**Background**

Makers of concrete slabs and blocks stack their goods on pallets round the clock. They run their own machines, and their own fitters repair them. They need a floor-standing four-axis palletizing robot arm on a pedestal, supplied with one round suction pad.

**Goals**

- Carry 700 kg at the tool flange, for customers' own grippers. The pad carries single flat loads of 300 kg, from 450 mm across.
- At 2.9 m from the turning axis, the pad must set down anywhere from 0.3 to 1.9 m above the floor. The arm turns through at least 330°.
- The load stays level in every move.
- Make 500 picks an hour, with 20,000 hours before a drive needs an overhaul.
- If power fails, the arm stands still and the pad keeps its load.
- If control fails at full speed, the end of travel may cost cheap parts only.
- Any motor can be changed with the arm propped up but not taken apart.

**Constraints**

- Tool flange: ISO 9409-1-160-6-M10.
- Floor: concrete, M20 anchors; all feet within a 1.1 m square.
- The whole machine is moved by a 4 t fork-lift truck.
- Supply: 400 V three-phase, 44 kW, from a separate cabinet; vacuum of 0.8 bar below atmosphere through a 12 mm hose.
- Abrasive dust and hosing down: motors, gearing, bearings and electrical connections to IP65.
- Volume: 200 a year. Cost aim: 70,000 euros for arm, pedestal and pad, without the cabinet.
- The maker is a heavy machine builder. The volume pays for simple patterns and moulds, but not for press dies, and the shop's deburring drum takes small pieces only.

## Design

## What 700 kg does at full stretch

With the lower arm flat and the forearm level, the reach is 140 + 1,260 + 170 + 1,480 + 250 = 3,300 mm. There the payload alone tilts the waist with 700 × 9.81 × 3.3 = 22.7 kN m. With the arm's weight I estimate 40 kN m at rest and 57 in a quick lift.

The height limit sets the link lengths. At 2.9 m, with the forearm 14° up and the arm leaning 46°, the pad's lip stands at 1,185 + 878 + 277 + 358 − 572 = 2,126 mm. With the arm flat it reaches the floor.

## Keeping the load level and the shoulder small

| Choice | Option | At the limit | Verdict |
|---|---|---|---|
| Level load | Fifth motor at the wrist | holds 700 × 9.81 × 0.25 = 1,700 N m, needs its own brake | loses |
| | Two parallelograms | no drive, level without power | chosen |
| Elbow reaction | Into the lower arm | payload loads the shoulder with 21.7 kN m | loses |
| | Into a level rocker and rear link | 700 × 9.81 × 1.26 = 8.7 kN m | chosen |
| Shoulder balance | Motor alone | holds 20.6 kN m, 2.5 times the reducer's rating | loses |
| | Counterweight at 0.5 m | 3.4 t for 16.8 kN m; too heavy for the truck | loses |
| | Nitrogen cylinder | 136 kN on a 123 mm lever = 16.8 kN m | chosen |

The rocker has four pivots: lower arm, rear link, elbow and front link. The links would flatten at 111° of lean and 37° above level, so I stop at 91° and 14°.

The cylinder has a 125 mm piston and a 50 mm rod. It pulls with 105 kN at 102 bar and 136 kN at 132 bar. The wide end of its bore stores the gas.

## Four axes, need against supply

Motor figures are continuous torque at the joint, at 85% efficiency.

| Axis | Needed, N m | Motor gives | Reducer, rated / peak |
|---|---|---|---|
| Waist, 240:1 | about 14,000 to slow a full load at 4 m/s² | 8,600 | 8,820 / 22,050 |
| Shoulder, 260:1 | 8,400 held | 9,300 | 8,400 / 21,000 |
| Elbow, 325:1 | 13,900 held | 14,100 | 9,200 / 23,000 |
| Flange, 109:1 | 490 turns a 700 kg layer, 1.2 by 1 m, at 3.4 rad/s² | 590 | 490 / 1,225 |

The waist's main bearings take 66 kN m of tilt, against 57. The wrist's take 5, against about 3.1. At the shoulder, a spherical roller bearing on a trunnion holds the far side of the arm, so the reducer doesn't carry it overhung.

The elbow reducer runs at 1.5 times its rating. At its rating it lasts 6,000 h × 15 rpm × 60 = 5.4 million turns. The 10/3 law cuts that to 1.36 million, or 8.2 million strokes of 60°. Torque falls as the forearm dips, which brings it back to about 13.5 million: some 27,000 h at 500 picks an hour, with one loaded stroke a pick. A larger unit would need a larger and heavier hub, since the wall round this one is only 8 to 10 mm.

The brakes hold 120 × 260 = 31,200 N m at the shoulder and 70 × 325 = 22,750 at the elbow. Both exceed the load, even without gas in the cylinder.

## Overrun

Aluminium honeycomb takes a runaway swing and is then renewed. At the waist a trailing dog lets the arm turn ±185°. Its bars crush with 38 × 62 × 40 = 94 kN at 342 mm radius, and absorb 13 kJ in 23°. No stop lies between forearm and lower arm; the controller keeps them apart.

## The pad

The lip seals on about 398 mm. At 0.8 bar it holds 10 kN, 3.4 times the weight of 300 kg. In an emergency stop from full speed that load pulls sideways with about 2.3 kN. The 36 mm stud then bends with 2,330 × 360 / 4,570 = 183 MPa, so it is quenched and tempered steel. Cross pins carry weight and torque, which keeps threads out of the bending. At a friction of 0.5, weight and pull ask for 2.9 + 2.3 / 0.5 = 7.5 kN: a factor of 1.3, where rough concrete wants 2. With a load on the pad the controller therefore holds a swing to 2.5 m/s, and starts and stops it at 2.5 m/s². At 3.3 m that pulls with 300 × √(1.9² + 2.5²) = 940 N, and the factor is 10 / (2.9 + 0.94 / 0.5) = 2.1. At 1.8 m, where the waist still reaches 2.5 m/s, it pulls with 300 × √(3.5² + 2.5²) = 1,290 N, and the factor is only 1.8. The speed limit must therefore fall with the reach r, to √(1.9 × r).

## Pieces and how they are made

At 200 a year, patterns pay and dies don't. One hollow casting replaces a welded box with its jigs and stress relief, which serves the cost aim.

| Pieces | Material | Process | What it asks of the shape |
|---|---|---|---|
| Base, column, motor cheek, lower arm, rocker, forearm, rear link, wrist housing | ductile iron | sand casting, boring | cores, mostly 1° draft, chills at heavy places |
| Front link | S355 | flame-cut, bored | flat plate |
| Pedestal | S235 | laser, saw, welding | top faced after welding |
| Pivot pins; caps | 42CrMo4; C45 | turned, pins ground | round |
| Gears | 16MnCr5 | hobbed, case-hardened, ground | room for the hob |
| Balancer barrel; rod | S355; 42CrMo4 | turned; ground, chromed | plain bores |
| Gear plate, tool flange, adapter | C45 | turned, drilled | round |
| Cable duct | DC01 | laser, bent, welded | edges brushed; too long for the drum |
| Duct head, bridge foot | cast steel | sand casting | weldable grade |
| Pad disc and hub; lip | aluminium 6061; NBR | milled, turned; moulded | two-part mould |

The main bought parts are motors, reducers, bearings, seals, plugs, buffers and the vacuum valve. The three main motors share one housing, which also serves cost.

## Cables through the joints

All lines to the moving parts rise through a 104 mm sleeve in the waist. A 1.2 m free loop below shares the turn, about 150° a metre. Two pairs end at the waist and shoulder motors. The main loom enters the lower arm through the hollow trunnion, crosses the rocker's web, and reaches the elbow axis through a bridge and duct. At shoulder and elbow it therefore mainly twists. The vacuum hose continues down the hollow forearm to a rotary union in the flange.

## Assembly and service

1. Weld and machine the pedestal.
2. Build the column with its cheek and waist reducer; lower it onto the base, then bolt both to the pedestal.
3. Fit the waist motor, then the lower arm, trunnion and shoulder motor.
4. Pin on the rocker and rear link, screw the forearm to the elbow reducer, fit its motor, then pin on the wrist and front link.
5. Fit the balancer empty, then charge it.
6. Fit cables and pad; zero the main axes with an 8 mm gauge pin.

Waist and shoulder motors come straight off. For the shoulder's, the gas must be let out first: flat, it lifts the empty arm with 16.8 − (20.6 − 8.7) = 4.9 kN m, off any prop. The elbow's needs the cable bridge moved aside. The wrist's comes out downward with its gear plate, after flange and reducer. Each of the six link pivots has a grease nipple.

## Check against the brief

What this table calls missed or still to be worked out is not in the model that follows, and holds up its release.

| Target | Verdict |
|---|---|
| 700 kg at the flange | to be tested; the motors hold it, the elbow's by only 1% at full stretch, though a pick asks it for 10,000 N m RMS of its 14,100, but the shoulder's reducer has no reserve over its rating, and the elbow's exceeds its own by half |
| Pad, 300 kg, 450 mm loads | met on size and lift: 404 mm across, 3.4 times the weight; met sideways on the drives' ramp at full reach, with a factor of 2.1, but missed nearer in until the speed limit falls with the reach; missed when the waist's brake alone stops the swing: its 50 × 240 = 12,000 N m slow 300 kg at about 12,000 / (14,000 − 5,300) × 4 = 5.5 m/s² and pull with 1.7 kN, where (10 / 2 − 2.9) × 0.5 = 1 kN is allowed; a brake of at most half the torque is still to be worked out, also for the smaller inertia nearer in, with the longer way that 700 kg then run on; sealing on rough concrete to be tested |
| 0.3 to 1.9 m high at 2.9 m | met: floor to 2.13 m |
| Turn of 330° | met: 370° |
| Level load | met, by the links: arm and rear link are both 1,260 mm long, forearm and front link 1,480, and the short sides match |
| 500 picks an hour | to be tested; two 90° swings at full reach, loaded at 2.5 m/s² and empty at 4, take about 5.2 of 7.2 s, or 5.4 within the pad's speed limit |
| 20,000 h | to be tested; the elbow's 27,000 h leaves out acceleration; with 700 kg at full reach the waist's reducer would exceed its rating in every swing at 4 m/s², so the controller holds these to 4 × 8,820 / 14,000 = 2.5 m/s² |
| Power failure | arm met by brakes; missed at the pad, which has a check valve but no store of vacuum against a leaking lip; the size of a vacuum tank behind a second check valve is still to be worked out, from a test of the leakage |
| Overrun | missed between forearm and lower arm, which have no stop; the place and size of honeycomb on the lower arm's front, which must catch the forearm at every lean, are still to be worked out; missed at waist, shoulder and elbow if their drives still push: the waist's bars then have 32,200 − 22,050 = 10,150 N m left, which take 4.7 of the 13 kJ in their 26.4°, and the buffers of the other two take only about 2 of their 3.3 kJ; a switch that cuts the drives without the controller is still to be worked out; to be tested at the buffers |
| Motor change | met at waist and shoulder; to be tested at the elbow, where the looms stay in the bridge; missed at the wrist, where flange, reducer and gear plate come off; the front link's ear and ribs stand over the motor, and a place for it clear of them, under an opening in its housing, is still to be worked out |
| Tool flange, M20 anchors | anchors met on size, with 24 mm holes; their pull, up to 57 / 0.877 / 4 = 16 kN each across the diagonal, is still to be checked against the floor's concrete; flange met on bolt circle, threads, pilot diameter and rim, which is the standard's 200 mm across, since the 186 mm that would cover the screws leave a gripper's seat 14 mm short; its 7 mm pilot depth to be checked against the standard |
| Feet within 1.1 m | met: 945 mm |
| 4 t truck | met on mass: 3,260 kg, with two fork tunnels; to be tested for stability, since the load's centre lies well out from the mast; the manual has the arm folded before any lift, to bring it within 4,000 × 500 / 3,260 = 613 mm of the forks' heels, for a truck rated at 500 mm; the pose for this is still to be worked out |
| 400 V, 44 kW | met by a limit in the cabinet: all motors at rated torque and top speed at once would give 50 kW at their shafts, so it holds all that it draws to 44 kW and slows the axes together; what this costs in pick time is to be tested |
| Vacuum by 12 mm hose | met: 12 mm hose from the bulkhead to the valve and on to the rotary union; how fast the pad draws down through the valve and the 8 mm way below the hose is to be tested |
| IP65 | to be tested; the parts named are sealed, but the cable ways are open and drain downward |
| 70,000 euros | not costed; castings, shared motor housing and flat front link serve it; a sum from quotes for castings, motors and reducers is needed before release |

These weak spots remain, and the first and last hold up release:

- Motors and main reducers are specials whose ratings no supplier has confirmed; their makers must be asked.
- All four motors can exceed their reducers' peak, so the drives' current limits are set to hold each joint to the peak in the table of axes.
- The looms have no dividing plug, so a new one is drawn in on a cord.
- The cast-steel welds are made without preheat and need a hardness test.

design.py (build123d, millimetres) builds the pieces and their assembly, and ends with product, the parts list, where each made piece names the folder of its shop programs. Its other words: bodies: what moves as one, the first standing still; joins: how the copies of a body hold; joints: a tree, each at 0 in the pose drawn; stops: copies that meet at the end of a range; loops: pins that close a linkage; couples: gears, screws, belts and cables; followers: pushed along until they touch; cables: drawn only; order: each copy with the way it comes from, and how far; show: about six seconds of the product at work; stands: false if it is held, hung or bolted down; mounted: what a wall, door or bench holds; pushed: stays until it is moved on; yearly: how many are made in a year; spec: the ratings, loads, sizes and flows of such a product; drives: what moves each axis; tools: tool points with their payload; unit: two parts of one bought reducer or screw; tolerances: datums, sizes and fits that matter, by piece. Part 1 of 6:

FILE: design.py
"""Four-axis palletizing robot on its pedestal, with a suction pad. The arm points to -x; the motors face -y."""
import math
from functools import cache
from typing import NamedTuple

from build123d import *


# Outlines run anticlockwise. (a, b) is a corner, (a, b, r) a circle that the outline wraps, (a, b, 0, r) a corner rounded by r.
# Turned pieces are rows of (diameter, from, to).

# ---- Axes, as (x, z)
PEDESTAL_H, TABLE_Z = 505, 950
SHOULDER = (-140, 235)  # from the middle of the turntable's top
ARM_L, ARM_LEAN = 1260, 36.8
FOREARM_L, FOREARM_DIP = 1480, 62
ROCKER_PIVOT = (170, -277)  # from the elbow
REAR_SIDE, FRONT_SIDE = (483, 186), (-256, 190)  # short sides of the two parallelograms
FLANGE_X = -250  # from the wrist pivot
WAIST_RANGE, LEAN_RANGE, DIP_RANGE, FLANGE_RANGE = 185, (-44, 91), (-14, 116), 350
# The controller slows each axis down to the end of its range. Should that fail, a block of aluminium honeycomb takes the whole swing without the brake, and is then renewed
STOP_PLAY = 1  # degrees from the end of a range to its buffer
ZERO_PIN_D = 8  # a gauge pin through both links zeroes an axis: column ahead, lower arm upright, forearm level
POST_PIVOT = (SHOULDER[0] + REAR_SIDE[0], SHOULDER[1] + REAR_SIDE[1])
TAIL_PIVOT = (ROCKER_PIVOT[0] + REAR_SIDE[0], ROCKER_PIVOT[1] + REAR_SIDE[1])

# ---- Shop
DRAFT = 1  # on the castings
STOCK, LEAD_IN, EDGE, PLAY = 4, 1, 0.5, 0.04
PLATE_EDGE, PLATE_CORNER_R = 1, 3  # thick plate is chamfered all round on both sides
SHEET_EDGE = 0.3  # what the deburring brush takes off the cut edges of sheet
SPOT_FACE = (16, 2)  # diameter and depth of a washer's seat in a cast skin
PRESS, BOND = 0.04, 0.08  # a bearing cup's seat is this much smaller (P7); a seat for retaining compound this much larger
FIXTURE_D = 9  # holes by which large pieces are screwed to the machine's table
PITCH = {3: 0.5, 4: 0.7, 5: 0.8, 6: 1, 8: 1.25, 10: 1.5, 12: 1.75, 16: 2, 20: 2.5, 24: 3, 36: 2, 48: 1.5}
CLEAR = {3: 3.4, 4: 4.5, 5: 5.5, 6: 6.6, 8: 9, 10: 11, 12: 13.5, 16: 17.5, 20: 22, 24: 25}
HEAD = {3: 5.5, 4: 7, 5: 8.5, 6: 10, 8: 13, 10: 16, 12: 18, 16: 24, 20: 30}  # ISO 4762
SINK = 2.24  # ISO 10642: the head, in diameters
UP, DOWN, NEAR, FAR, AHEAD, BACK = (0, 0, 1), (0, 0, -1), (0, -1, 0), (0, 1, 0), (-1, 0, 0), (1, 0, 0)
WAYS = {"x": BACK, "y": FAR, "z": UP}

# ---- Pedestal
TOP_W, TOP_T, PLATE_T, FOOT_W, ANCHOR_PITCH, ANCHOR_D = 815, 24, 25, 325, 255, 24
LEG_W, LEG_AT, TUBE_R, APRON_W, APRON_H = 160, 310, 12, 100, 160
TUBE_WALL, TOP_HATCH_D, VENT_D = 10, 320, 6  # the hatch lets a key reach the waist's screws
GUSSET = [(0, 0), (72, 0), (72, 5), (4, 155), (0, 155)]
GUSSET_T, APRON_AT = 20, 328
LEG_L, APRON_L = PEDESTAL_H - PLATE_T - TOP_T, 2 * LEG_AT - LEG_W

# ---- Base, from its underside
BASE_HALF, BASE_CORNER, BASE_T, PAD_Z, PAD_LINE = 393, 268, 27, 32, 182
DRUM_R, DRUM_H, PLINTH_R, PLINTH_H, PLINTH_HALF = 389, 377, 392, 116, 150
TUNNEL_Y, TUNNEL_TOP, TUNNEL_R = (188, 370), 104, 12
BOLT_AT, DOWEL_AT = (255, 358), 307
BOX_X, BOX_HALF, BOX_H = 460, 187, 252
DRUM_BORE_R, DECK_Z, DECK_BOSS_R, CARRIER_Z, CELLAR_HALF, CELLAR_FRONT = 345, (135, 175), 190, 185, 155, -330
ROOF_POCKET_Y, ROOF_POCKET_CORNER = 205, 20  # pockets thin the tunnels' roofs to the deck's thickness
BOX_ROOM = (366, 25, 200)  # from this radius, floor, ceiling
BULKHEAD_X, BULKHEAD_FLOOR = (250, 275), 15  # shuts the connector box off from the cellar
DOG_W, DOG_H, DOG_R, DOG_ARC, DOG_TRAVEL, DOG_SLOT_W, DOG_SLOT_DEPTH, DOG_SLOT_CORNER = 38, 94, 342, 20, 23, 38.3, 74, 12  # trailing stop
DOG_BUFFER_ARC, DOG_BUFFER_MPA = 48, 40  # a bar crushes at 32,000 N m, and takes the 13 kJ of a loaded swing in 23 of the 26 degrees that it has
DOG_LUG_H, LUG_WAY_R, LUG_WAY_DEPTH = 31, 365, 12  # the lug runs in a rebate of the drum's rim, and bears on the dog with 90 MPa
DOG_SLOT_ARC, DOG_LUG_ARC = DOG_ARC + 2 * (DOG_TRAVEL + DOG_BUFFER_ARC), 2 * (180 + DOG_TRAVEL - WAIST_RANGE - STOP_PLAY) - DOG_ARC
DOG_BUFFER_H = DOG_SLOT_DEPTH - LUG_WAY_DEPTH
WAIST_ZERO = (374, 195)  # radius and angle of the gauge pin's holes
PANEL_T, PANEL_Z, PANEL_W = 4, (6, 218), 183
GASKET_T, PANEL_SPACER, MULLION_HALF = 5, (6.4, 10, 3.5), 12  # the spacers squeeze the foam by 30%
PANEL_SCREWS = [(y, z) for y in (18, 170) for z in (15, 209)]
HOOD_L, HOOD_T, HOOD_HALF, HOOD_DEEP, HOOD_FLAT, HOOD_TIP, HOOD_LIP = 169, 3, 186, 80, 45, 16, 32
HOOD_SCREWS = [(y, BOX_H - 20) for y in (-140, 0, 140)]
POWER_INLET, POWER_CUTOUT, INLET_PITCH = (88, 102), (112, 36), (130, 32)  # Han 24B
DATA_INLET, VACUUM_INLET, EARTH_STUD, EARTH_WASHER = (-84, 50), (50, 50), (125, 50), (6.4, 11, 0.7)
BOARD, BOARD_AT, BOARD_HOLES, STANDOFF_L = (124, 100, 1.6), (-84, 138), (114, 90), 12
HEADER_PITCH, HEADER_ROW, HEADER_ORDER = 19, -32, (1, 3, 6, 4, 5, 2)  # J1 to J6 along the board's lower edge

# ---- Column, from the middle of the turntable's top
TABLE_R, TABLE_T, TABLE_BEVEL, BEVEL_SPAN, TAB_T = 425, 45, 24, (-152, 140), 28
NOTCHES, NOTCH_W, NOTCH_H, SKIRT_R = 36, 37, 24, 392
FRONT_TAB, REAR_TAB = ((-385, -270), (-315, -185)), ((300, 418), (-203, 278))
REAR_WALL = ((321, 418), (-153, 75), (0, 240))
POST_X, POST_Y, POST_SLOT_Y, POST_FLOOR, SIDE_WALL_Y = (228, 418), (70, 278), (116, 232), 350, 250
POST_EAR = [(228, 0), (418, 0), (418, 478, 0, 62), (298, 470), (228, 412)]
SIDE_WALL = [(-10, 0), (418, 0), (418, 445, 0, 50), (342, 516, 0, 20), (214, 402), (120, 234, 0, 50), (-10, 230)]
SIDE_WALL_RECESS, SIDE_WALL_RECESS_DEPTH = [(212, 356, 0, 3), (284, 356, 0, 3), (284, 436, 0, 3), (230, 388)], 10
BLOCK_Y, CLEVIS_Y = (252, 402), (293, 357)
BALANCER_FOOT = (-196, 348)  # the rod is pinned in its clevis, which tilts the cylinder against the arm
BLOCK = [(-324, -28), (-130, -28), (-100, 0), (47, 0), (2, 166), (24, 182), (24, 236), (-20, 236), (-40, 335, 0, 85), (-135, 360), (*BALANCER_FOOT, 46), (-241, 312), (-260, 268), (-324, 20)]
CLEVIS_SLOT = [(-270, 271), (*BALANCER_FOOT, 77), (10, 400), (-270, 400)]
CLEVIS_WINDOW = [(-184, 236), (-116, 270), (-142, 320), (-208, 286)]  # the rod's eye passes close by the trunnion
BLOCK_ROOM, BLOCK_WALL, BLOCK_DOOR = [(-270, 10), (12, 10), (-30, 170), (-90, 282), (-205, 252)], 28, (-30, 42, 64)
SHOULDER_BEARING = (100, 165, 65)  # 24120; with the reducer it holds the arm on both sides, and takes up to 330 kN
TRUNNION = [(SHOULDER_BEARING[0] - PLAY / 2, 151, 388), (140, 388, BLOCK_Y[1])]  # along y; its head lies flush in the block
TRUNNION_BORE, TRUNNION_WINDOW, TRUNNION_SCREWS, TRUNNION_BOSS_Y = (56, 373), (60, 342), (60, 4, 45), 292  # (diameter, y) of the cables' way
POST_ROOMS, POST_VENT = [((282, 386), (102, 246), (0, 316)), ((352, 384), (-120, 130), (2, 208))], (325, 150, 50)
EYES, EYE_Z, EYE_BOSS_R, EYE_BOSS_H = [(343, -176), (24, 380)], 238, 21, 42
RING_R, RING_Z, WAIST_PILOT_D, GEAR_ROOM_D, WAIST_MOTOR_Z, CHEEK_Z = 305, -130, 520, 512, 10, 2
WAIST_MODULE, WAIST_TEETH, WAIST_MOTOR_ANGLE, WAIST_GEAR_T, WAIST_GEAR_Z = 3, (24, 120), -22.5, 19.6, -69
WAIST_CASE_SCREWS, WAIST_CARRIER_SCREWS, WAIST_GEAR_SCREWS = (285, 24), (135, 18), (88, 8)  # radius, count
WAIST_CARRIER_D, WAIST_GEAR_BORE, WAIST_SLEEVE, SLEEVE_SEAT, WAIST_SEAL = 340, 150, (120, 104), 30, (120, 150, 12)
CHEEK_SCREWS = [(x, -163) for x in (-300, -165, -120, -75, -30, 55)]
CHEEK_DOWEL_SUNK, CHEEK_SCREW_SUNK, CHEEK_WASHER, CHEEK_THREAD_SUNK = 19, 24, (21, 37, 4), 45  # the screws stretch over 72 mm, and keep their preload
COLUMN_FIXTURE = [(-290, 215), (150, 330), (230, -270)]
RIB_SCREWS, CHEEK_DOWELS, WAIST_FILLER = [(99, -330), (-320, -198)], [(-268, -172), (18, -160)], (35, 130)
CELLAR_CLAMP, ARM_CLAMP, PAIR_CLAMP = (80, 75), (40, BLOCK_DOOR[1]), (28, 88)  # bore and height of the harness clamps
TABLE_CLAMPS = [(-26, 170), (16, -110), (104, 50)]
LOOP_X, LOOP_Y, CELLAR_GUIDE = -270, 112, (84, CELLAR_CLAMP[1])  # 1.2 m of loom between the cellar's clamp and the turntable's share the waist's turn
CELLAR_CLAMPS = [(0, LOOP_Y), (LOOP_X, 0)]
CELLAR_LOOP = [(BULKHEAD_X[1], 0), (200, 0), (70, LOOP_Y), (LOOP_X, LOOP_Y), (LOOP_X, -LOOP_Y), (-LOOP_Y, -LOOP_Y), (0, 0)]

# ---- Motor cheek, from the shoulder; it is screwed to the column so that its seats can be cut
CHEEK_FOOT = CHEEK_Z - SHOULDER[1]
CHEEK_Y, ARCH_R = (-190, -136), 190
CHEEK = [(-195, CHEEK_FOOT), (262, CHEEK_FOOT), (0, 0, ARCH_R)]
ARCH_ROOM = [(-166, CHEEK_FOOT - 10), (232, CHEEK_FOOT - 10), (0, 0, 176)]
ARCH_Y, FRONT_RIB_Y, REAR_RIB_Y, CHEEK_EYE = -258, -312, -366, (-234, -158)
CHEEK_RELIEF, CHEEK_PORT = (228, -196), (155, -147, 50)  # room for the waist motor, and the cables' way

# ---- Main motor, and the reducers of shoulder and elbow, from the motor's flange
MOTOR_W, MOTOR_NOTCH, MOTOR_L, MOTOR_CAP_D, MOTOR_ALL = 218, 40, 160, 106, 241
MOTOR_FLANGE, MOTOR_PILOT_D, MOTOR_SCREWS, MOTOR_SHAFT, MOTOR_KEY = (280, 16), 130, (125, 4, 45), (38, 80), (10, 8, 50)
MOTOR_SHOULDER, MOTOR_SOCKETS, PLUG_D, PLUG_L, CORD = 21, ((88, 32), (88, -32)), (40, 24), 44, 3
DRIVE_WALL, CARRIER_D, PILOT_DEPTH, CARRIER_SCREWS, GREASE_ANGLES, GREASE_Z = 54, 250, 8, (100, 20, 0), (0, 60), 71


class Gearbox(NamedTuple):
    """A two-stage cycloidal reducer."""
    name: str
    ratio: int
    rated: int  # N m, for 6,000 h at 15 rpm
    peak: int  # in every start and stop
    case: tuple  # rows; the last is its pilot
    discs: tuple  # one row
    screws: tuple  # radius, count, first angle
    bearing: tuple  # bore, outside, width
    end: float  # of the carrier

    @property
    def seat(self):
        return self.case[-1][1]


class Servo(NamedTuple):
    """A main motor; all three share one housing."""
    name: str
    torque: int  # N m, in S1 duty
    peak: int
    rpm: int
    brake: int  # N m
    brake_d: float
    stack: tuple  # from, to
    hollow_to: float  # of the brake's room


# The waist's brake holds no weight, and is small to spare the pad's load, which still needs it at half this torque or less. The elbow's lies inside a hollow rotor, which makes room for a longer stack
WAIST_SERVO = Servo("Waist motor", 42, 136, 3200, 50, 110, (-122, -20), -124)
SHOULDER_SERVO = Servo("Motor", 42, 136, 3200, 120, 150, (-122, -20), -124)
ELBOW_SERVO = Servo("Elbow motor", 51, 108, 4000, 70, 120, (-144, -18), -38)
SHOULDER_GEARBOX = Gearbox("Reducer", 260, 8400, 21000, ((320, 56, 124), (328, 124, 168), (334, 168, 182), (350, 182, 204), (276, 204, 224)), (270, 84, 200), (149, 24, 7.5), (228, 262, 20), 232)
ELBOW_GEARBOX = Gearbox("Elbow reducer", 325, 9200, 23000, ((298, 56, 88), (356, 88, 222), (310, 222, 242)), (304, 94, 218), (166, 24, 7.5), (236, 272, 20), 248)

# ---- Lower arm, from the shoulder, along z
ARM_PARTING, HUB_R, ARM_RING_R, ARM_RING_Y = 130, 137, 175, 50
ARM_FRONT, ARM_BACK, ARM_KNEE = -173, 49, 302
ARM = [(ARM_FRONT, -66), (0, 0, HUB_R), (ARM_BACK, ARM_KNEE, 0, 100), (ARM_BACK, 1262), (-63, 1284), (ARM_FRONT, 1095, 0, 80)]
ARM_PLAN = [(15, -150), (218, -150), (218, 808), (286, 822), (350, 1075, 0, 100), (350, 1350), (36, 1350), (36, 1125, 0, 100), (15, 1040, 0, 100)]
ARM_SIDE_Y, FORK_Y, FORK_GAP_Y, FORK_R = 218, (36, 350), (71, 315), 74
FORK_GAP = [(60, 1122), (90, 1350), (-130, 1350), (-130, 1234), (-86, 1234), (-48, 1180)]
BALANCER_HEAD, BALANCER_Y, ARM_BOSS_R = (-63, 806), 325, 48
ARM_GUSSET = [(-125, 752), (-5, 752), (44, 826), (-168, 826)]
ARM_ROOM, ARM_ROOM_Y = [(-138, -30), (0, 0, 95), (14, 290), (14, 1125), (-125, 1125), (-138, 1080)], (60, 183)
ARM_HEAD_ROOM, ARM_MOUTH = ((-125, 14), (80, 280), (930, 1125)), ((-68, 30), (122, 204), (1100, 1215))
ARM_BOSS_ROOM = [(-136, 812), (-108, 784), (-108, 852), (-18, 852), (-18, 784), (12, 812), (12, 945), (-136, 945)]
ARM_BOSS_ROOM_Y, ARM_HUB_Y, ARM_GEAR_BOSS = (180, 258), 143, (132, 72)
BUFFER, BUFFER_PLATE_T, BUFFER_SCREW_EDGE = (70, 150, 50), 8, 18  # along the arm, along y, high
BUFFER_MPA = 24  # crushes at twice the drive's peak torque, and takes 3.3 kJ in 4 degrees
FRONT_STOP, BACK_STOP = (210, 105), (195, 143)  # lever and y of the buffers that the arm's front and back land on
SHOULDER_ZERO = (115, 245)  # radius and angle of the gauge pin's holes
ARM_PORT, ARM_EARTH_Z = (ARM_PARTING, 640, 20), 700  # in the arm's back, for the pressure switch's lead and the earth wire
RAIL_X, RAIL_Y, RAIL_W, RAIL_Z, RAIL_SCREWS_Z = (4, 14), 154, 24, (210, 1050), (340, 960)  # a rail carries the loom into the arm, and is screwed to its back
RAIL_RELIEF, RAIL_LAND = 4, 22  # the cored wall stands back from the rail, which bears only on a land at each screw
ARM_GUIDE, RAIL_POSTS_Z = (44, ARM_CLAMP[1]), (230, 550, 1030)  # a clamp, then two guides

# ---- Rocker, from the elbow
ROCKER_PARTING, ROCKER_R, ROCKER_Y, WEB_Y, ROCKER_BOSS_R = 172, 192, (130, 308), (140, 205), 75
TEARDROP = [(0, 0, ROCKER_R), (108, -186), (130, -228), (238, -256), (296, -209), (326, -194, 0, 12)]
WEB = [(-27, 194), (-27, 0), (310, -192), (403, -175), (517, -144), (*TAIL_PIVOT, 58), (602, -8), (65, 183)]
TAIL_ANGLE, TAIL_FLARE, TAIL_Y, TAIL_GAP_Y, TAIL_R = 32, (434, 515), (90, 258), (120, 228), 64
TAIL_GAP = [(530, -200), (760, -200), (760, 20), (622, 20), (580, -80)]
CROWN = [(-27, 131, 195), (-27, 243, 195), (65, 141, 184), (65, 229, 184), (197, 204, 134), (197, 141, 134), (-27, 131, 120), (-27, 243, 120)]
NOSE_Y, NOSE_GAP_Y, NOSE_GAP = (12, 148), (48, 112), [(-320, 50), (-178, 50), (-200, 140), (-200, 250), (-320, 250)]
NOSE = [(*FRONT_SIDE, 48), (-210, 102), (-180, 142), (-205, 228)]
# The flare runs out into the web, and the lug ties the nose to the hub and fades into its wall
NOSE_FLARE = [(-205, 12, 228), (-180, 12, 142), (-210, 12, 102), (-205, 148, 228), (-210, 148, 102), (-168, 282, 76), (-36, 275, 183), (66, 132, 178), (-150, 132, 90), (-60, 282, 100)]
ROCKER_LUG = [(-204, 58, 22), (-182, -50), (-150, 112), (-196, 144), (-224, 116)]
ROCKER_ROOM_Y = (150, 194)
ROCKER_ROOM = [(90, -360), (272, -360), (272, -195, 0, 30), (450, -145, 0, 30), (520, -70, 0, 15), (480, -35, 0, 15), (410, -82, 0, 30), (205, -140, 0, 50), (195, -240), (90, -280)]
ROCKER_POCKET, ROCKER_POCKET_Y = [(136, -150), (165, -200), (280, -196), (200, -40)], (168, 275)
NOSE_POCKET, NOSE_POCKET_Z = [(-205, 66), (-165, 80), (-136, 150), (-136, 180), (-156, 180), (-178, 140), (-178, 104), (-205, 104)], (154, 184)
ROCKER_WINDOW = [(472, -88, 24), (516, -40, 22)]
ROCKER_LOOM, ROCKER_CLAMP = ((242, -168), (455, -108)), ((60, 80), (-34.2, 37.1))  # the loom's corners; its clamp, along and across it from the first
ELBOW_BUFFER, ELBOW_STOP, ELBOW_LUG, ABUTMENT_L = (54, 76, 45), (205, 90), (262, 292), 70  # lever and y; the lug's faces, as angles on the forearm
ELBOW_BUFFER_MPA = 55  # crushes at 40,000 N m, and with the forearm's weight takes 3.3 kJ in 4 degrees; the reducer feels four times its rating, and may five
ELBOW_ZERO = (338, 75)  # angle and y of the gauge pin's holes

# ---- Forearm, from the elbow, along -z
FOREARM_PARTING, ROOT_R, POCKET_D, ELBOW_MOTOR_Y, FOREARM_FACE_Y, TIP_R = -35, 181, 288, 44, -161, 85
FOREARM = [(0, 0, ROOT_R), (-78, -572, 0, 500), (-67, -FOREARM_L), (67, -FOREARM_L), (78, -572, 0, 500)]
FOREARM_PLAN = [(FOREARM_FACE_Y, 200), (FOREARM_FACE_Y, -846, 0, 950), (-70, -1140, 0, 950), (-70, -1500), (72, -1500), (72, -1145, 0, 1100), (2, -868, 0, 1100), (2, 200)]
NECK = [(0, 0), (242, 0), (214, 16), (172, 48), (162, 50), (161, 98), (0, 98)]  # radius, y
COLLAR_R, COLLAR_Y = 160, 128  # guards the reducer's nose and seal
FOREARM_ROOM = [(-120, -175), (-53, -572), (-43, -FOREARM_L), (43, -FOREARM_L), (53, -572), (120, -175)]
FOREARM_ROOM_PLAN = [(-136, -170), (-136, -842, 0, 900), (-44, -1136, 0, 900), (-44, -1400), (44, -1400), (44, -1149, 0, 1000), (-23, -872, 0, 1000), (-23, -170)]
TIP_WINDOW, TIP_WINDOW_HALF, FOREARM_PORT = [(-100, 62), (-100, -100), (40, -100), (0, 0), (30, 110), (-42, 110), (-42, 62)], 22, (82, -221, 44)
ELBOW_CLAMP, ELBOW_CLAMP_AT, ELBOW_LOOP = (28, 64), (136, 88), [(204, -32), (204, 88)]  # the motor's leads loop to a clamp on the pocket's rim

# ---- Levelling links, from their first pivots
REAR_LINK_Y, REAR_LINK_W = 174, 100
REAR_LINK = [(0, 0, 58), (98, 112), (98, 1130), (0, ARM_L, 58), (4, 1100), (4, 149)]
REAR_RECESS, REAR_RECESS_DEPTH, REAR_BEAD_R = ((14, 90), (292, 984)), 10, 30
REAR_ROOM, REAR_ROOM_Y = [(8, 78), (42, 68), (74, 120), (74, 1124), (36, 1196), (6, 1184), (28, 1100), (28, 149)], (149, 199)
CORE_HOLE_D, CORE_HOLES_Z = 40, (190, 480, 770, 1060)  # they hold and vent the core, let its sand out, and are plugged flush
FRONT_LINK_Y, FRONT_LINK_W, FRONT_LINK_SKEW = 80, 55, 3.25  # its shank lies along z, askew to its pivots
FRONT_LINK_END = tuple(Vector(0, -FOREARM_L).rotate(Axis.Z, -FRONT_LINK_SKEW))[:2]
SHANK_X = (FRONT_LINK_END[0] - 38, FRONT_LINK_END[0] + 28)
FRONT_LINK = [(0, 0, 39), (SHANK_X[0], -276, 0, 230), (*FRONT_LINK_END, 38), (SHANK_X[1], -1400), (SHANK_X[1] - 3, -256, 0, 230)]

# ---- Wrist housing, from its pivot
WRIST_HALF, WRIST_GAP_HALF, WRIST_FLOOR, WRIST_TOP = 112, 90, -154, 130
WRIST = [(0, 0, 88), (-168, WRIST_TOP), (-302, WRIST_TOP), (-302, 101), (-371, 7), (-371, WRIST_FLOOR), (-175, WRIST_FLOOR)]
WRIST_GAP = [(-177, 140), (-92, -10), (-92, -160), (100, -160), (100, 140)]
WRIST_NOSE, WRIST_NOSE_HALF = [(-371, -20), (-290, -20), (-290, 114), (-371, 114)], 70
WRIST_EAR, WRIST_SLOT_Z = [(-302, 121), (-178, 121), (*FRONT_SIDE, 47)], 146
WRIST_SLOT = [(-310, 176), (-290, WRIST_SLOT_Z), (-235, WRIST_SLOT_Z), (-160, 119), (-160, 250), (-310, 250)]
WRIST_RIBS_X, WRIST_RIB_T = (-300, -227), 15
WRIST_RIB, WRIST_BRACE = [(-100, 126), (14, 126), (14, 212)], [(110, 52), (116, 52), (142, 123), (110, 123)]
WRIST_ROOM, WRIST_ROOM_HALF = [(-360, -160), (-208, -160), (-208, -45), (-128, -45), (-128, 10), (-182, 104), (-360, 104)], 53
WRIST_PORT = ((-160, -85), (-28, 28), (-30, 50))
WRIST_LOOM_Z, WRIST_CLAMP = 12, ((-128, -112), 30)  # x and top of the clamp in the port
HATCH, HATCH_COVER, HATCH_SCREWS, HATCH_T = ((66, 140), (-40, 40)), ((64, 160), (-60, 60)), ((78, 146), (-50, 50)), 3  # up the sloping wall, and along y
GEAR_PLATE_D = 212
GEAR_PLATE = [(222, -169, -155), (GEAR_PLATE_D - 2 * PLAY, -155, -80)]
WRIST_MODULE, WRIST_TEETH, WRIST_GEAR_Z, WRIST_GEAR_BORE, WRIST_GEAR_ROOM = 1.5, (22, 50), (-110, -96), 46, (150, -94)
WRIST_GEAR_SCREWS, WRIST_GEAR_SUNK, WRIST_INPUT_FLANGE = (29, 5), 5, (68, 10)  # one under every tenth tooth; they hold 110 N m against the motor's 43
PLATE_SCREWS, WRIST_CASE_SCREWS, FLANGE_SCREWS = (90, 8), (86, 8, 22.5), (39, 8, 22.5)
WRIST_MOTOR, WRIST_MOTOR_PILOT_D, WRIST_MOTOR_SCREWS, WRIST_SHAFT, WRIST_KEY = (96, 175), 50, (50, 4, 45), (14, 30), (5, 5, 20)
WRIST_CASE_D, WRIST_CASE_Z, WRIST_CASE_TOP, WRIST_CARRIER = 194, -209, -121, (120, -220)
WRIST_SLEEVE, WRIST_SEAL = (40, 32), (40, 52, 7)

# ---- Tool flange, ISO 9409-1-160-6-M10 with five more holes between, and the suction pad; heights from the wrist pivot
FLANGE = [(200, -308, -294), (122, -294, -235), (182, -235, -211)]
FLANGE_Z, TOOL_SCREWS, TOOL_PILOT_D, TOOL_PIN_D = FLANGE[0][1], (80, 12), 100, 10
ZERO_NOTCH_D, FLANGE_NOTCH, CASE_NOTCH = 6, 210, 30  # a gauge key in both notches zeroes the flange
ADAPTER = [(186, -318, FLANGE_Z), (TOOL_PILOT_D - 2 * PLAY, FLANGE_Z, -302), (62, -302, -260)]
STEM_AF, STEM_Z, STEM_NECK_D, STEM_TOP, STEM_PORT_Z = 55, (-437, -350), 44, -264, -366
NUT_Z, NUT_M, NUT_LIP, AIR_D = (-465, -451), 48, 2.5, 8
# Stud and stem bend in plain shanks, by 180 and 145 MPa when 300 kg are stopped at full speed and reach; cross pins take weight and torque
STUD_D = 36
STEM_PIN, STEM_PINS_Z = (16, 60), (-400, -292)
PAD_HUB = [(164, -510, -493)]
DISC_D, DISC_Z, LIP_D, LIP_Z = 376, (-541, -510), 404, -572
STUD, STUD_SCREWS = [(104, -551, DISC_Z[0]), (STUD_D - PLAY, DISC_Z[0], -380)], (38, 8)
LIP_T, LIP_BORE, CLAMP_RING, LIP_SCREWS = 5, 116, (356, 316, 6), (168, 12)
CLEATS, CLEAT_R, CLEAT_W, CLEAT_Z = 30, (66, 152), 8, -560  # the load bears on these rubber ribs

# ---- Balancer, from its upper pin, along -z
BARREL_D, BARREL_Z, HEAD_W, HEAD_Z, HEAD_CORNER, HEAD_EYE_R, EYE_W = 186, (-516, -105), 200, (-108, -76), 18, 55, 60
BARREL_BORE, PISTON_D, PISTON_RUN_Z, ROD_D, BARREL_SCREWS = 150, 125, -284, 50, (84, 12, 15)  # the wide end of the bore stores gas
BUSH, FOOT_BEARING, ROD_BUSH = (60, 70, 60), (55, 120, 49), (ROD_D, 55, 30)  # bore, outside, width
ROD_SEAL, PISTON_SEAL, GUIDE_BAND = (ROD_D, 60, 7), (110, PISTON_D, 8), (120, PISTON_D, 10)
ROD_SEALS_Z, PISTON_SEALS_Z, GUIDE_BANDS_Z = (17, 29), (21, 41), (5, 55)
GLAND_T, GLAND_SPIGOT, PISTON_T, ROD_L, ROD_FLATS, ROD_FLATS_Z = 24, 40, 70, 379, 46, (2, 18)
ROD_EYE_R, ROD_EYE_L, ROD_EYE_NECK = 73, 122, 60  # holds a roller bearing
GAS_PORTS, SWITCH_PORT, BREATHER_AT = [(0, 52), (52, 0), (-52, 0)], (-40, -300), (0, -48)  # the switch by angle and z
SWITCH_SEAT = (26, 1.5)  # a flat for the switch's sealing ring
FOOT_PIN_HEAD_D, HEAD_PIN_HEAD_D = 68, 86  # the upper head reaches over the bush and keeps the eye itself on
BALANCER_PIN, HEAD_PIN = ([(16, -shank - 20, -shank - 4), (13, -shank - 4, -shank), (d - PLAY, -shank, 0), (head, 0, 8)]
                          for d, shank, head in ((FOOT_BEARING[0], 120, FOOT_PIN_HEAD_D), (BUSH[0], 152, HEAD_PIN_HEAD_D)))

# ---- Cable bridge, from the elbow
DUCT_Y, DUCT_T = (-373, -275), 2
DUCT_ROOF = [(-57, -31), (-57, 24), (21, 24), (65, 4), (116, -6), (150, 10), (177, 49), (189, 107), (228, 159), (287, 198), (339, 194), (391, 207)]
DUCT_FLOOR = [(-57, -32), (16, -33), (55, -52), (100, -59), (126, -63), (192, -33), (231, 35), (243, 91), (268, 125), (299, 139), (352, 142), (404, 155)]
DUCT_TAB = [(-9, -96), (23, -36)]  # the floor ends in a tab with the earth stud, and leaves a hand hole under the port
DUCT_PORT = (0, -4, 44)  # faces the motor
DUCT_HEAD_AT, DUCT_HEAD_ANGLE, DUCT_HEAD_H, FOOT_WALL = (373, 175), 14, 72, 6
DUCT_HEAD = [(0, -380), (112, -380), (178, -315), (178, -245), (0, -245)]
BRIDGE_D, BRIDGE_WALL, BRIDGE_R, BRIDGE_AT, BRIDGE_Y, BRIDGE_DROP, BRIDGE_SOCKET = 54, 3, 110, 144, 114, 128, 30
FOOT = [(381, -127), (472, -122), (522, -108), (574, 12), (579, 58), (520, 44), (488, -22), (446, -70), (382, -115)]
FOOT_Y, FOOT_SCREWS, FOOT_COLLAR = 86, [(412, -112), (437, -103), (476, -2)], 68
FOOT_LUG_Y, FOOT_WASHER, SOCKET_PLAY, DUCT_SOCKET = WEB_Y[0] - 10, (8.4, 15, 0.8), 0.8, (26, 27.4)
FOOT_SEAT_Y = FOOT_LUG_Y + SPOT_FACE[1]
FOOT_ROOM = [(470, -88, 23), (516, -101, 0, 6), (567, 14), (570, 54), (527, 43), (494, -25)]
CABLE_PLATE_X, CABLE_PLATE_T, CABLE_PLATE_R, CABLE_PLATE_FOOT, CABLE_PLATE_Z = 37, 5, 8, 88, (-266, -175)
CABLE_PLATE = [(-178, -175), (-262, -98), (-366, -98), (-366, -132), (-266, -235), (-266, -333), (-198, -333), (-198, -266), (-178, -266)]  # ends below the duct, which it swings past
CABLE_PLATE_SCREWS, JUNCTION_SCREWS = [(113, -187), (113, -254)], [(-250, -178), (-250, -204)]
JUNCTION, JUNCTION_T = ((42, 152), (-285, -215), (-330, -148)), 2
JUNCTION_ENTRY, VALVE = ((54, 112), (-274, -228)), ((44, 78), (-270, -230), (-235, -168))


class Pivot(NamedTuple):
    """Two opposed taper roller bearings in a boss. Their pin runs through both ears of a fork, in caps that are screwed to its ends and clamp the cones against a spacer."""
    name: str
    bearing: str
    y: float  # middle plane
    boss: float  # half widths: the boss, the caps' seats, the caps' faces
    seat: float
    face: float
    cap_d: float
    cover: float = 0  # a bonded disc over the screws of a raised cap


# Bore, outside, width, the cap's hub that the seal runs on, the seal's width
BEARINGS = {"33013": (65, 100, 27, 80, 10), "33010": (50, 80, 24, 62, 8), "32006": (30, 55, 17, 40, 7)}
CAP_SCREWS = {"33013": (8, 25, 24), "33010": (6, 20, 18), "32006": (5, 20, 9.5)}  # thread, length, radius; four in each cap
CAP_PEGS = {"33013": (6, 16, 46), "33010": (5, 16, 36.5), "32006": (3, 12, 23.5)}  # diameter, length, radius; a peg in the ear keeps each cap from turning
CAP_FLOOR, PEG_PROUD, PIN_GAP, SPACER_WALL, SPANNER_D = 10, 6, 1, 4, 5  # the pin bottoms in one cap, and the other's screws draw the stack solid
DRUM_WALL, DRUM_HALF = 8, 32  # a cast drum round the pin shuts the bearings off from a cable way
SHIM = 1  # the one at the spacer is peeled to the bearings' preload, those at the hubs until the caps just seat on the ears
ARM_PIVOT = Pivot("Arm", "33013", 193, 118, 157, 179, 150, 2)
TAIL = Pivot("Tail", "33010", REAR_LINK_Y, REAR_LINK_W / 2, 84, 104, 130, 2)
POST = Pivot("Post", "33010", REAR_LINK_Y, REAR_LINK_W / 2, 94, 104, 84)  # flush caps in through bores
FRONT = Pivot("Front link", "32006", FRONT_LINK_Y, FRONT_LINK_W / 2, 60, 68, 54)  # flush caps
WRIST_PIVOT = Pivot("Wrist", "33013", 0, 87, 106, 112, 104)  # flush caps


# ======== Sketches and features

def tangents(circles):
    """(start, end, way) of the straight line from each circle to the next."""
    lines = []
    for (a, ra), (b, rb) in zip(circles, circles[1:] + circles[:1]):
        way = (b - a).normalized().rotate(Axis.Z, math.degrees(math.asin((ra - rb) / (b - a).length)))
        out = Vector(way.Y, -way.X)
        lines.append((a + out * ra, b + out * rb, way))
    return lines


def outline(nodes):
    """The face inside an anticlockwise row of corners, wrapped circles and rounded corners."""
    circles = [(Vector(*node[:2]), node[2] if len(node) == 3 else 0) for node in nodes]
    ways = [line[2] for line in tangents(circles)]
    for k, node in enumerate(nodes):
        if len(node) == 4:
            u, v = -ways[k - 1], ways[k]
            centre = circles[k][0] + (u + v).normalized() * (node[3] / math.sin(math.acos(u.dot(v)) / 2))
            circles[k] = centre, math.copysign(node[3], v.cross(u).Z)
    lines, edges = tangents(circles), []
    for (start, end, way), following in zip(lines, lines[1:] + lines[:1]):
        edges.append(Edge.make_line(start, end))
        if (following[0] - end).length > 1e-6:
            edges.append(Edge.make_tangent_arc(end, way, following[0]))
    return Face(Wire(edges))


def disc(r, a=0, b=0):
    return Face(Wire.make_circle(r, Plane((a, b, 0))))


def sector(r0, r1, angle):
    """A piece of a ring, about +x."""
    return ((disc(r1) - disc(r0)) & outline([(0, 0), *(polar(2 * r1, share * angle) for share in (-0.5, 0, 0.5))])).face()


def oblong(a, b, r=0):
    """The corners of the rectangle that spans a and b, rounded by r."""
    return [(u, v, 0, r) if r else (u, v) for u, v in ((a[0], b[0]), (a[1], b[0]), (a[1], b[1]), (a[0], b[1]))]


def about(half, middle=0):
    return middle - half, middle + half


def polar(r, angle, centre=(0, 0)):
    return centre[0] + r * math.cos(math.radians(angle)), centre[1] + r * math.sin(math.radians(angle))


def circle_of(r, count, first=0, centre=(0, 0)):
    return [polar(r, first + 360 * k / count, centre) for k in range(count)]


def sketch(shape, axis, at):
    """An outline laid across an axis: (y, z) across x, (x, z) across y, (x, y) across z."""
    plane = {"x": Plane.YZ.offset(at), "y": Plane.XZ.offset(-at), "z": Plane.XY.offset(at)}[axis]
    return plane * (shape if isinstance(shape, Face) else outline(shape))


def prism(shape, axis, span, mode=Mode.ADD):
    """Extrudes an outline along an axis, over a span."""
    return extrude(sketch(shape, axis, min(span)), abs(span[1] - span[0]), dir=WAYS[axis], mode=mode)


def drafted(shape, axis, parting, ends, mode=Mode.ADD):
    """Extrudes an outline from a parting plane to one end or both, with draft."""
    sides = []
    for end in ends:
        pull = Vector(WAYS[axis]) * math.copysign(1, end - parting)
        side = Solid.extrude(sketch(shape, axis, parting), pull * abs(end - parting))
        walls = [face for face in side.faces() if abs(face.normal_at().dot(pull)) < 0.5]
        sides.append(side.draft(walls, Plane(Vector(WAYS[axis]) * parting, z_dir=pull), DRAFT))
    return add(sides[0].fuse(*sides[1:]) if sides[1:] else sides[0], mode=mode)


def block(x, y, z, mode=Mode.ADD):
    return prism(oblong(x, y), "z", z, mode)


def break_edges(plate, axis=Axis.Z):
    """Chamfers the edges of a plate's two flat sides."""
    sides = plate.faces().sort_by(axis)
    chamfer(sides[0].edges() + sides[-1].edges(), PLATE_EDGE)


def deburr(sheet, t):
    """Breaks the cut edges of a sheet-metal piece on both sides."""
    rims = [face for face in sheet.faces() if 2 * face.area < t * sum(edge.length for edge in face.edges())]
    chamfer([edge for rim in rims for edge in rim.edges() if abs(edge.length - t) > 0.01], SHEET_EDGE)


def spun(points, mode=Mode.ADD):
    """Revolves an outline of (radius, z) about z."""
    return revolve(sketch(points, "y", 0), Axis.Z, mode=mode)


def contour(rows, inside=False, edge=EDGE, open_ends=(True, True)):
    """The (radius, z) line of turned rows, with a chamfer on each edge that stands out."""
    sign, points = -1 if inside else 1, []
    for k, (d, z0, z1) in enumerate(rows):
        r = d / 2
        first = open_ends[0] if k == 0 else sign * (d - rows[k - 1][0]) > 2 * edge
        last = open_ends[1] if k == len(rows) - 1 else sign * (d - rows[k + 1][0]) > 2 * edge
        points += [(r - sign * edge, z0), (r, z0 + edge)] if first and edge else [(r, z0)]
        points += [(r, z1 - edge), (r - sign * edge, z1)] if last and edge else [(r, z1)]
    return points


def turned(rows, bore=None, edge=EDGE, mode=Mode.ADD):
    """Revolves rows about z. The bore goes right through: a diameter, or rows."""
    z0, z1 = rows[0][1], rows[-1][2]
    inner = [(0, z0), (0, z1)] if bore is None else contour(bore if isinstance(bore, list) else [(bore, z0, z1)], True, edge)
    return spun(contour(rows, edge=edge) + inner[::-1], mode)


def groove(d0, d1, z0, z1):
    spun(oblong((d0 / 2, d1 / 2), (z0, z1)), Mode.SUBTRACT)


def o_ring_groove(d, cord, z, inside=False):
    """(from diameter, to diameter, from z, to z) of the groove for an O-ring that seals on diameter d, squeezed by a fifth."""
    return (*sorted((d - 1, d + 1.6 * cord) if inside else (d + 1, d - 1.6 * cord)), *about(0.6 * cord, z))


def strip(points, t, r=None):
    """The edge view of a strip bent along points, t thick to their right, with an inside radius of r, or else t."""
    line, r = [Vector(*p) for p in points], r or t
    ways = [(b - a).normalized() for a, b in zip(line, line[1:])]
    left, right = [], []
    for p, u, v in zip(line, ways[:1] + ways, ways + ways[-1:]):
        q, turn = p + Vector(u.Y + v.Y, -u.X - v.X) * (t / (1 + u.dot(v))), u.cross(v).Z
        left.append((p.X, p.Y, 0, r if turn > 0 else r + t) if abs(turn) > 1e-6 else (p.X, p.Y))
        right.append((q.X, q.Y, 0, r + t if turn > 0 else r) if abs(turn) > 1e-6 else (q.X, q.Y))
    return right + left[::-1]


def spur(module, teeth):
    """An involute spur gear of 20 degrees with a tooth on +x, thinned by a twentieth of the module."""
    pitch, pressure = module * teeth / 2, math.radians(20)
    base, root, tip = pitch * math.cos(pressure), pitch - 1.25 * module, pitch + module

    def half(r):
        roll = math.acos(min(base / r, 1))
        return math.degrees((math.pi / 2 - 0.05) / teeth + math.tan(pressure) - pressure - math.tan(roll) + roll)

    radii = [max(base, root) + (tip - max(base, root)) * share for share in (0, 0.4, 1)]
    edges = []
    for k in range(teeth):
        middle, following = 360 * k / teeth, 360 * (k + 1) / teeth
        for side in (-1, 1):
            edges.append(Edge.make_three_point_arc(*(polar(r, middle + side * half(r)) for r in radii)))
            if root < base:
                edges.append(Edge.make_line(*(polar(r, middle + side * half(r)) for r in (root, base))))
        edges.append(Edge.make_line(polar(tip, middle - half(tip)), polar(tip, middle + half(tip))))
        edges.append(Edge.make_line(polar(root, middle + half(root)), polar(root, following - half(root))))
    return Face(Wire(edges))


class Cut(NamedTuple):
    """A machined round feature, from the middle of its mouth into the metal.

    face: a flat seat; room: a milled recess; pilot: one that locates; bore: a bored seat; spot: a counterbore;
    drill, ream, tap: holes; sink: a countersunk hole for an ISO 10642 screw.
    A face or a floor ends inward at the diameter inner; where that is d, there is no floor."""
    kind: str
    at: tuple
    way: tuple
    d: float
    depth: float = 0
    inner: float = 0


def tap_drill(d, depth):
    """Diameter and depth of the hole under a thread."""
    return round(d - PITCH[d], 1), depth + 3 * PITCH[d]


def drill_point(d):
    return d / 2 / math.tan(math.radians(59))


@cache
def cutter(kind, d, depth):
    """The room that a feature takes, along z from its mouth."""
    r = d / 2
    if kind == "face":
        line = [(r, -STOCK), (r, 0), (0, 0)]
    elif kind in ("pilot", "bore"):
        line = [(r + LEAD_IN, 0), (r, LEAD_IN), (r, depth), (0, depth)]
    elif kind == "sink":
        line = [(SINK * r, 0), (CLEAR[d] / 2, SINK * r - CLEAR[d] / 2), (CLEAR[d] / 2, depth), (0, depth)]
    elif kind == "tap":
        core, deep = tap_drill(d, depth)
        line = [(r, 0), (r, depth), (core / 2, depth), (core / 2, deep), (0, deep + drill_point(core))]
    else:
        line = [(r, 0), (r, depth), (0, depth + drill_point(d) * (kind in ("drill", "ream")))]
    return Solid.revolve(sketch([(0, line[0][1]), *line], "y", 0), 360, Axis.Z)


def facing(at, way):
    """The place whose z points along way."""
    return Plane(at, z_dir=way).location


def machine(cuts):
    add([cutter(c.kind, c.d, c.depth).moved(facing(c.at, c.way)) for c in cuts], mode=Mode.SUBTRACT)


def across(points, y):
    return [(x, y, z) for x, z in points]


def level(points, z):
    return [(x, y, z) for x, y in points]


def holes(kind, points, way, d, depth):
    return [Cut(kind, p, way, d, depth) for p in points]


def screw_holes(points, way, m, through, sunk=None):
    """Clearance holes for cap screws, counterbored to hide the heads."""
    return holes("drill", points, way, CLEAR[m], through) + holes("spot", points, way, HEAD[m] + 2, sunk or m + 1)


def cone_face(pivot):
    """How far from a pivot's middle its bearings end."""
    return pivot.boss - BEARINGS[pivot.bearing][4] - LEAD_IN


def hub_end(pivot):
    return cone_face(pivot) + SHIM


def boss_cuts(pivot, x, z, d):
    """Two bearing seats back to back, with a shoulder between them."""
    _, outside, width, *_ = BEARINGS[pivot.bearing]
    shoulder, cuts = cone_face(pivot) - width, []
    for side in (-1, 1):
        mouth, way = (x, pivot.y + side * pivot.boss, z), (0, -side, 0)
        cuts += [Cut("face", mouth, way, d, inner=outside), Cut("bore", mouth, way, outside - PRESS, pivot.boss - shoulder, outside - 10)]
    return cuts


def fork_cuts(pivot, x, z, gap):
    """The seats of both caps in a fork's ears, with the holes of their pegs."""
    hub, (peg_d, peg_l, peg_r), cuts = BEARINGS[pivot.bearing][3], CAP_PEGS[pivot.bearing], []
    for side, inner_face in zip((-1, 1), gap):
        seat, way = (x, pivot.y + side * pivot.seat, z), (0, -side, 0)
        if pivot.cover:
            cuts.append(Cut("face", seat, way, pivot.cap_d, inner=hub))
        else:
            cuts.append(Cut("room", (x, pivot.y + side * pivot.face, z), way, pivot.cap_d + 1, pivot.face - pivot.seat, hub))
        cuts += [Cut("bore", seat, way, hub, abs(seat[1] - inner_face) + 1, hub), Cut("ream", (x, seat[1], z - peg_r), way, peg_d, peg_l - PEG_PROUD + 1)]
    return cuts


def radial(r, angle, y, centre=(0, 0)):
    """Mouth and way of a hole that points at an axis along y."""
    return across([polar(r, angle, centre)], y)[0], across([polar(-1, angle)], 0)[0]


def tapped_under(frame, points, d, depth):
    """Threads that go down from points of a frame's floor."""
    return holes("tap", [tuple((frame * Pos(p)).position) for p in points], tuple(-Plane(frame).z_dir), d, depth)

def grease_way(pivot, centre, r, angle, aside=0):
    """A nipple's thread, and the hole from it to the room between a pivot's bearings."""
    mouth = radial(r, angle, pivot.y + aside, centre)
    return [Cut("tap", *mouth, 6, 7), Cut("drill", *mouth, 3 if pivot is FRONT else 4.5, r - BEARINGS[pivot.bearing][0] / 2 - 4)]


def buffer_screws(size):
    return [(0, y) for y in about(size[1] / 2 - BUFFER_SCREW_EDGE)]


def motor_side_cuts(y):
    """The wall between a main motor, whose flange is at y, and its reducer's carrier."""
    return [Cut("face", (0, y, 0), FAR, MOTOR_FLANGE[0] + 2, inner=MOTOR_PILOT_D),
            Cut("pilot", (0, y, 0), FAR, MOTOR_PILOT_D, DRIVE_WALL, MOTOR_PILOT_D),
            Cut("pilot", (0, y + DRIVE_WALL, 0), NEAR, CARRIER_D, PILOT_DEPTH, MOTOR_PILOT_D),
            *screw_holes(across(circle_of(*CARRIER_SCREWS), y), FAR, 16, DRIVE_WALL - PILOT_DEPTH),
            *holes("tap", across(circle_of(*MOTOR_SCREWS), y), FAR, 12, 24)]


def case_side_cuts(box, y):
    """The seat of a reducer's case, for a motor flange at y."""
    (pilot_d, _, end), seat = box.case[-1], y + box.seat
    return [Cut("face", (0, seat, 0), FAR, box.case[-2][0] + 2, inner=pilot_d), Cut("pilot", (0, seat, 0), FAR, pilot_d, end - box.seat + 2, box.bearing[0]),
            *holes("tap", across(circle_of(*box.screws), seat), FAR, 12, 25)]


def carrier_room(box, y):
    """The cast hollow that clears the far end of a reducer's carrier."""
    prism(disc(box.bearing[0] / 2 + 5), "y", (y + box.seat, y + box.end + 5), Mode.SUBTRACT)


def pin_way(pivot, x, z, drum_y=None):
    """The cored passage between a boss's two bearings, with a drum where a cable way crosses it."""
    r = BEARINGS[pivot.bearing][1] / 2 - STOCK
    prism(disc(r, x, z), "y", about(pivot.boss, pivot.y), Mode.SUBTRACT)
    if drum_y is not None:
        prism((disc(r + 1, x, z) - disc(r + 1 - DRUM_WALL, x, z)).face(), "y", about(DRUM_HALF, drum_y))


# ======== Castings: the skin, the body with its cored hollows, and the machined piece

BASE_BOLTS = [(sx * a, sy * b) for a, b in (BOLT_AT, BOLT_AT[::-1]) for sx in (-1, 1) for sy in (-1, 1)]
BASE_DOWELS = [(-DOWEL_AT, side * DOWEL_AT) for side in (-1, 1)]
PANEL_HOLES = [(side * y, z) for side in (1, -1) for y, z in PANEL_SCREWS]
CELLAR_LOOM_Z = DECK_Z[0] - CELLAR_CLAMP[1]
WAIST_DRAIN, BASE_EARTH = (-95, 0), Cut("tap", (*polar(BOX_ROOM[0], 16), 160), (*polar(-1, 16), 0), 6, 13)
BASE_CUTS = [Cut("face", (0, 0, CARRIER_Z + PILOT_DEPTH), DOWN, 2 * DECK_BOSS_R, inner=WAIST_CARRIER_D),
             Cut("pilot", (0, 0, CARRIER_Z + PILOT_DEPTH), DOWN, WAIST_CARRIER_D, PILOT_DEPTH, WAIST_SLEEVE[0]),
             Cut("pilot", (0, 0, CARRIER_Z), DOWN, WAIST_SLEEVE[0] + BOND, SLEEVE_SEAT, WAIST_SLEEVE[1]),
             *screw_holes(level(circle_of(*WAIST_CARRIER_SCREWS), DECK_Z[0]), UP, 16, CARRIER_Z - DECK_Z[0], STOCK),
             Cut("drill", (*WAIST_DRAIN, DECK_Z[0]), UP, CLEAR[16], CARRIER_Z - DECK_Z[0]), BASE_EARTH, *holes("tap", level(CELLAR_CLAMPS, DECK_Z[0]), UP, 8, 13),
             *holes("drill", level(BASE_BOLTS, PAD_Z), DOWN, CLEAR[24], PAD_Z + STOCK), *holes("spot", level(BASE_BOLTS, PAD_Z), DOWN, 44, 2),
             Cut("ream", (*polar(*WAIST_ZERO), DRUM_H), DOWN, ZERO_PIN_D, 16),
             *holes("ream", level(BASE_DOWELS, PAD_Z), DOWN, 20, PAD_Z + STOCK), *holes("tap", [(BOX_X, y, z) for y, z in PANEL_HOLES + HOOD_SCREWS], AHEAD, 6, 13)]


@cache
def base_plate():
    with BuildPart() as plate:
        corner = [(BASE_HALF, BASE_CORNER), (BASE_CORNER, BASE_HALF)]
        drafted([(*tuple(Vector(*p).rotate(Axis.Z, turn))[:2], 0, 50) for turn in (0, 90, 180, 270) for p in corner], "z", 0, [PAD_Z])
        reach = BASE_HALF + PAD_LINE
        prism([(reach, 0), (0, reach), (-reach, 0), (0, -reach)], "z", (BASE_T, PAD_Z), Mode.SUBTRACT)  # leaves the four corner pads
    return plate.part


@cache
def base_skin():
    with BuildPart() as base:
        add(base_plate())
        drafted(disc(DRUM_R), "z", 0, [DRUM_H])
        drafted(disc(PLINTH_R), "z", 0, [PLINTH_H])
        wide = PLINTH_HALF + BASE_HALF - TUNNEL_Y[0] - 30
        side = [(wide, TUNNEL_Y[0] + 30), (PLINTH_HALF, BASE_HALF), (-PLINTH_HALF, BASE_HALF), (-wide, TUNNEL_Y[0] + 30)]
        drafted(side + [(-x, -y) for x, y in side], "z", 0, [PLINTH_H])
        drafted(oblong((0, BOX_X + 20), about(BOX_HALF)), "z", 0, [BOX_H])
        block((BOX_X, BOX_X + 30), about(BASE_HALF), (0, BOX_H), Mode.SUBTRACT)
    return base.part


def roof_pocket(side):
    with BuildSketch() as pocket:
        Circle(DRUM_BORE_R - 10)
        add(outline(oblong(about(DRUM_R), sorted((side * ROOF_POCKET_Y, side * DRUM_R)))), mode=Mode.INTERSECT)
        fillet(pocket.vertices(), ROOF_POCKET_CORNER)
    return pocket.face()


@cache
def base_body():
    with BuildPart() as base:
        add(base_skin())
        drafted(disc(DRUM_BORE_R), "z", DRUM_H, [DECK_Z[1]], Mode.SUBTRACT)
        prism(sector(RING_R + 6, DRUM_BORE_R + 5, DOG_SLOT_ARC + 14), "z", (DRUM_H - DOG_SLOT_DEPTH - 30, DRUM_H))  # the ledge that holds the dog's slot
        drafted(disc(LUG_WAY_R), "z", DRUM_H, [DRUM_H - LUG_WAY_DEPTH], Mode.SUBTRACT)
        drafted(disc(DECK_BOSS_R), "z", DECK_Z[1], [CARRIER_Z + PILOT_DEPTH])
        for side in (-1, 1):  # fork-lift tunnels
            prism(oblong(sorted(side * y for y in TUNNEL_Y), (BASE_T, TUNNEL_TOP), TUNNEL_R), "x", (-BASE_HALF, BOX_X), Mode.SUBTRACT)
            drafted(roof_pocket(side), "z", DECK_Z[1], [TUNNEL_TOP + DECK_Z[1] - DECK_Z[0]], Mode.SUBTRACT)
        add(base_plate())  # the bolts' pads stand before the tunnels' mouths
        prism(oblong((CELLAR_FRONT, BULKHEAD_X[0]), about(CELLAR_HALF + 8), 30), "z", (0, DECK_Z[0]), Mode.SUBTRACT)
        prism(oblong((BULKHEAD_X[1], BOX_ROOM[0] + 10), about(CELLAR_HALF + 8), 30), "z", (BULKHEAD_FLOOR, DECK_Z[0]), Mode.SUBTRACT)
        prism(disc(CELLAR_CLAMP[0] / 2, 0, CELLAR_LOOM_Z), "x", BULKHEAD_X, Mode.SUBTRACT)
        prism((outline(oblong((DECK_BOSS_R, BOX_X), about(CELLAR_HALF + 6))) - disc(BOX_ROOM[0])).face(), "z", BOX_ROOM[1:], Mode.SUBTRACT)
        block((BOX_X - 20, BOX_X), about(MULLION_HALF), BOX_ROOM[1:])  # backs the joint between the panels
        prism(disc(WAIST_SLEEVE[1] / 2), "z", (DECK_Z[0], DRUM_H), Mode.SUBTRACT)
    return base.part


def dog_slot():
    with BuildSketch() as slot:
        add(sector(*about(DOG_SLOT_W / 2, DOG_R), DOG_SLOT_ARC))
        fillet([corner for corner in slot.vertices() if abs(corner.Y) > 1], DOG_SLOT_CORNER)
    return slot.face()


def make_base():
    with BuildPart() as base:
        add(base_body())
        prism(dog_slot(), "z", (DRUM_H - DOG_SLOT_DEPTH, DRUM_H), Mode.SUBTRACT)
        machine(BASE_CUTS)
    return base.part


def shoulder_stop(angle, face, lever, y):
    """The seat of a buffer for that face of the arm which lies so far from the shoulder, and looks along angle as it lands."""
    return Pos(SHOULDER[0], y, SHOULDER[1]) * Rot(0, -angle, 0) * Pos(face + BUFFER[2], 0, lever) * Rot(0, -90, 0)


ARM_BACK_SLOPE = math.degrees(math.atan2(ARM_KNEE, ARM_BACK) - math.acos(HUB_R / math.hypot(ARM_KNEE, ARM_BACK)))
SHOULDER_STOPS = [shoulder_stop(180 + LEAN_RANGE[1] + STOP_PLAY, -ARM_FRONT, -FRONT_STOP[0], FRONT_STOP[1]),
                  shoulder_stop(ARM_BACK_SLOPE + LEAN_RANGE[0] - STOP_PLAY, HUB_R, *BACK_STOP)]
WAIST_MOTOR = polar(WAIST_MODULE * sum(WAIST_TEETH) / 2, WAIST_MOTOR_ANGLE)
CHEEK_PADS = [((-335, 80), CHEEK_Y), ((-335, -306), (FRONT_RIB_Y, CHEEK_Y[0])), ((88, 122), (REAR_RIB_Y, -220))]
BALANCER_PIN_SEAT = BLOCK_Y[1] - BALANCER_PIN[-1][2]
CLEVIS_BORE = Cut("bore", *across([BALANCER_FOOT], BALANCER_PIN_SEAT), NEAR, FOOT_BEARING[0], -BALANCER_PIN[2][1] + 0.5)
TRUNNION_SEAT = Cut("bore", *across([SHOULDER], TRUNNION[1][1]), NEAR, SHOULDER_BEARING[0], TRUNNION[1][1] - BLOCK_Y[0] + 1, SHOULDER_BEARING[0])
TRUNNION_TURN = -60  # its window faces the block's door
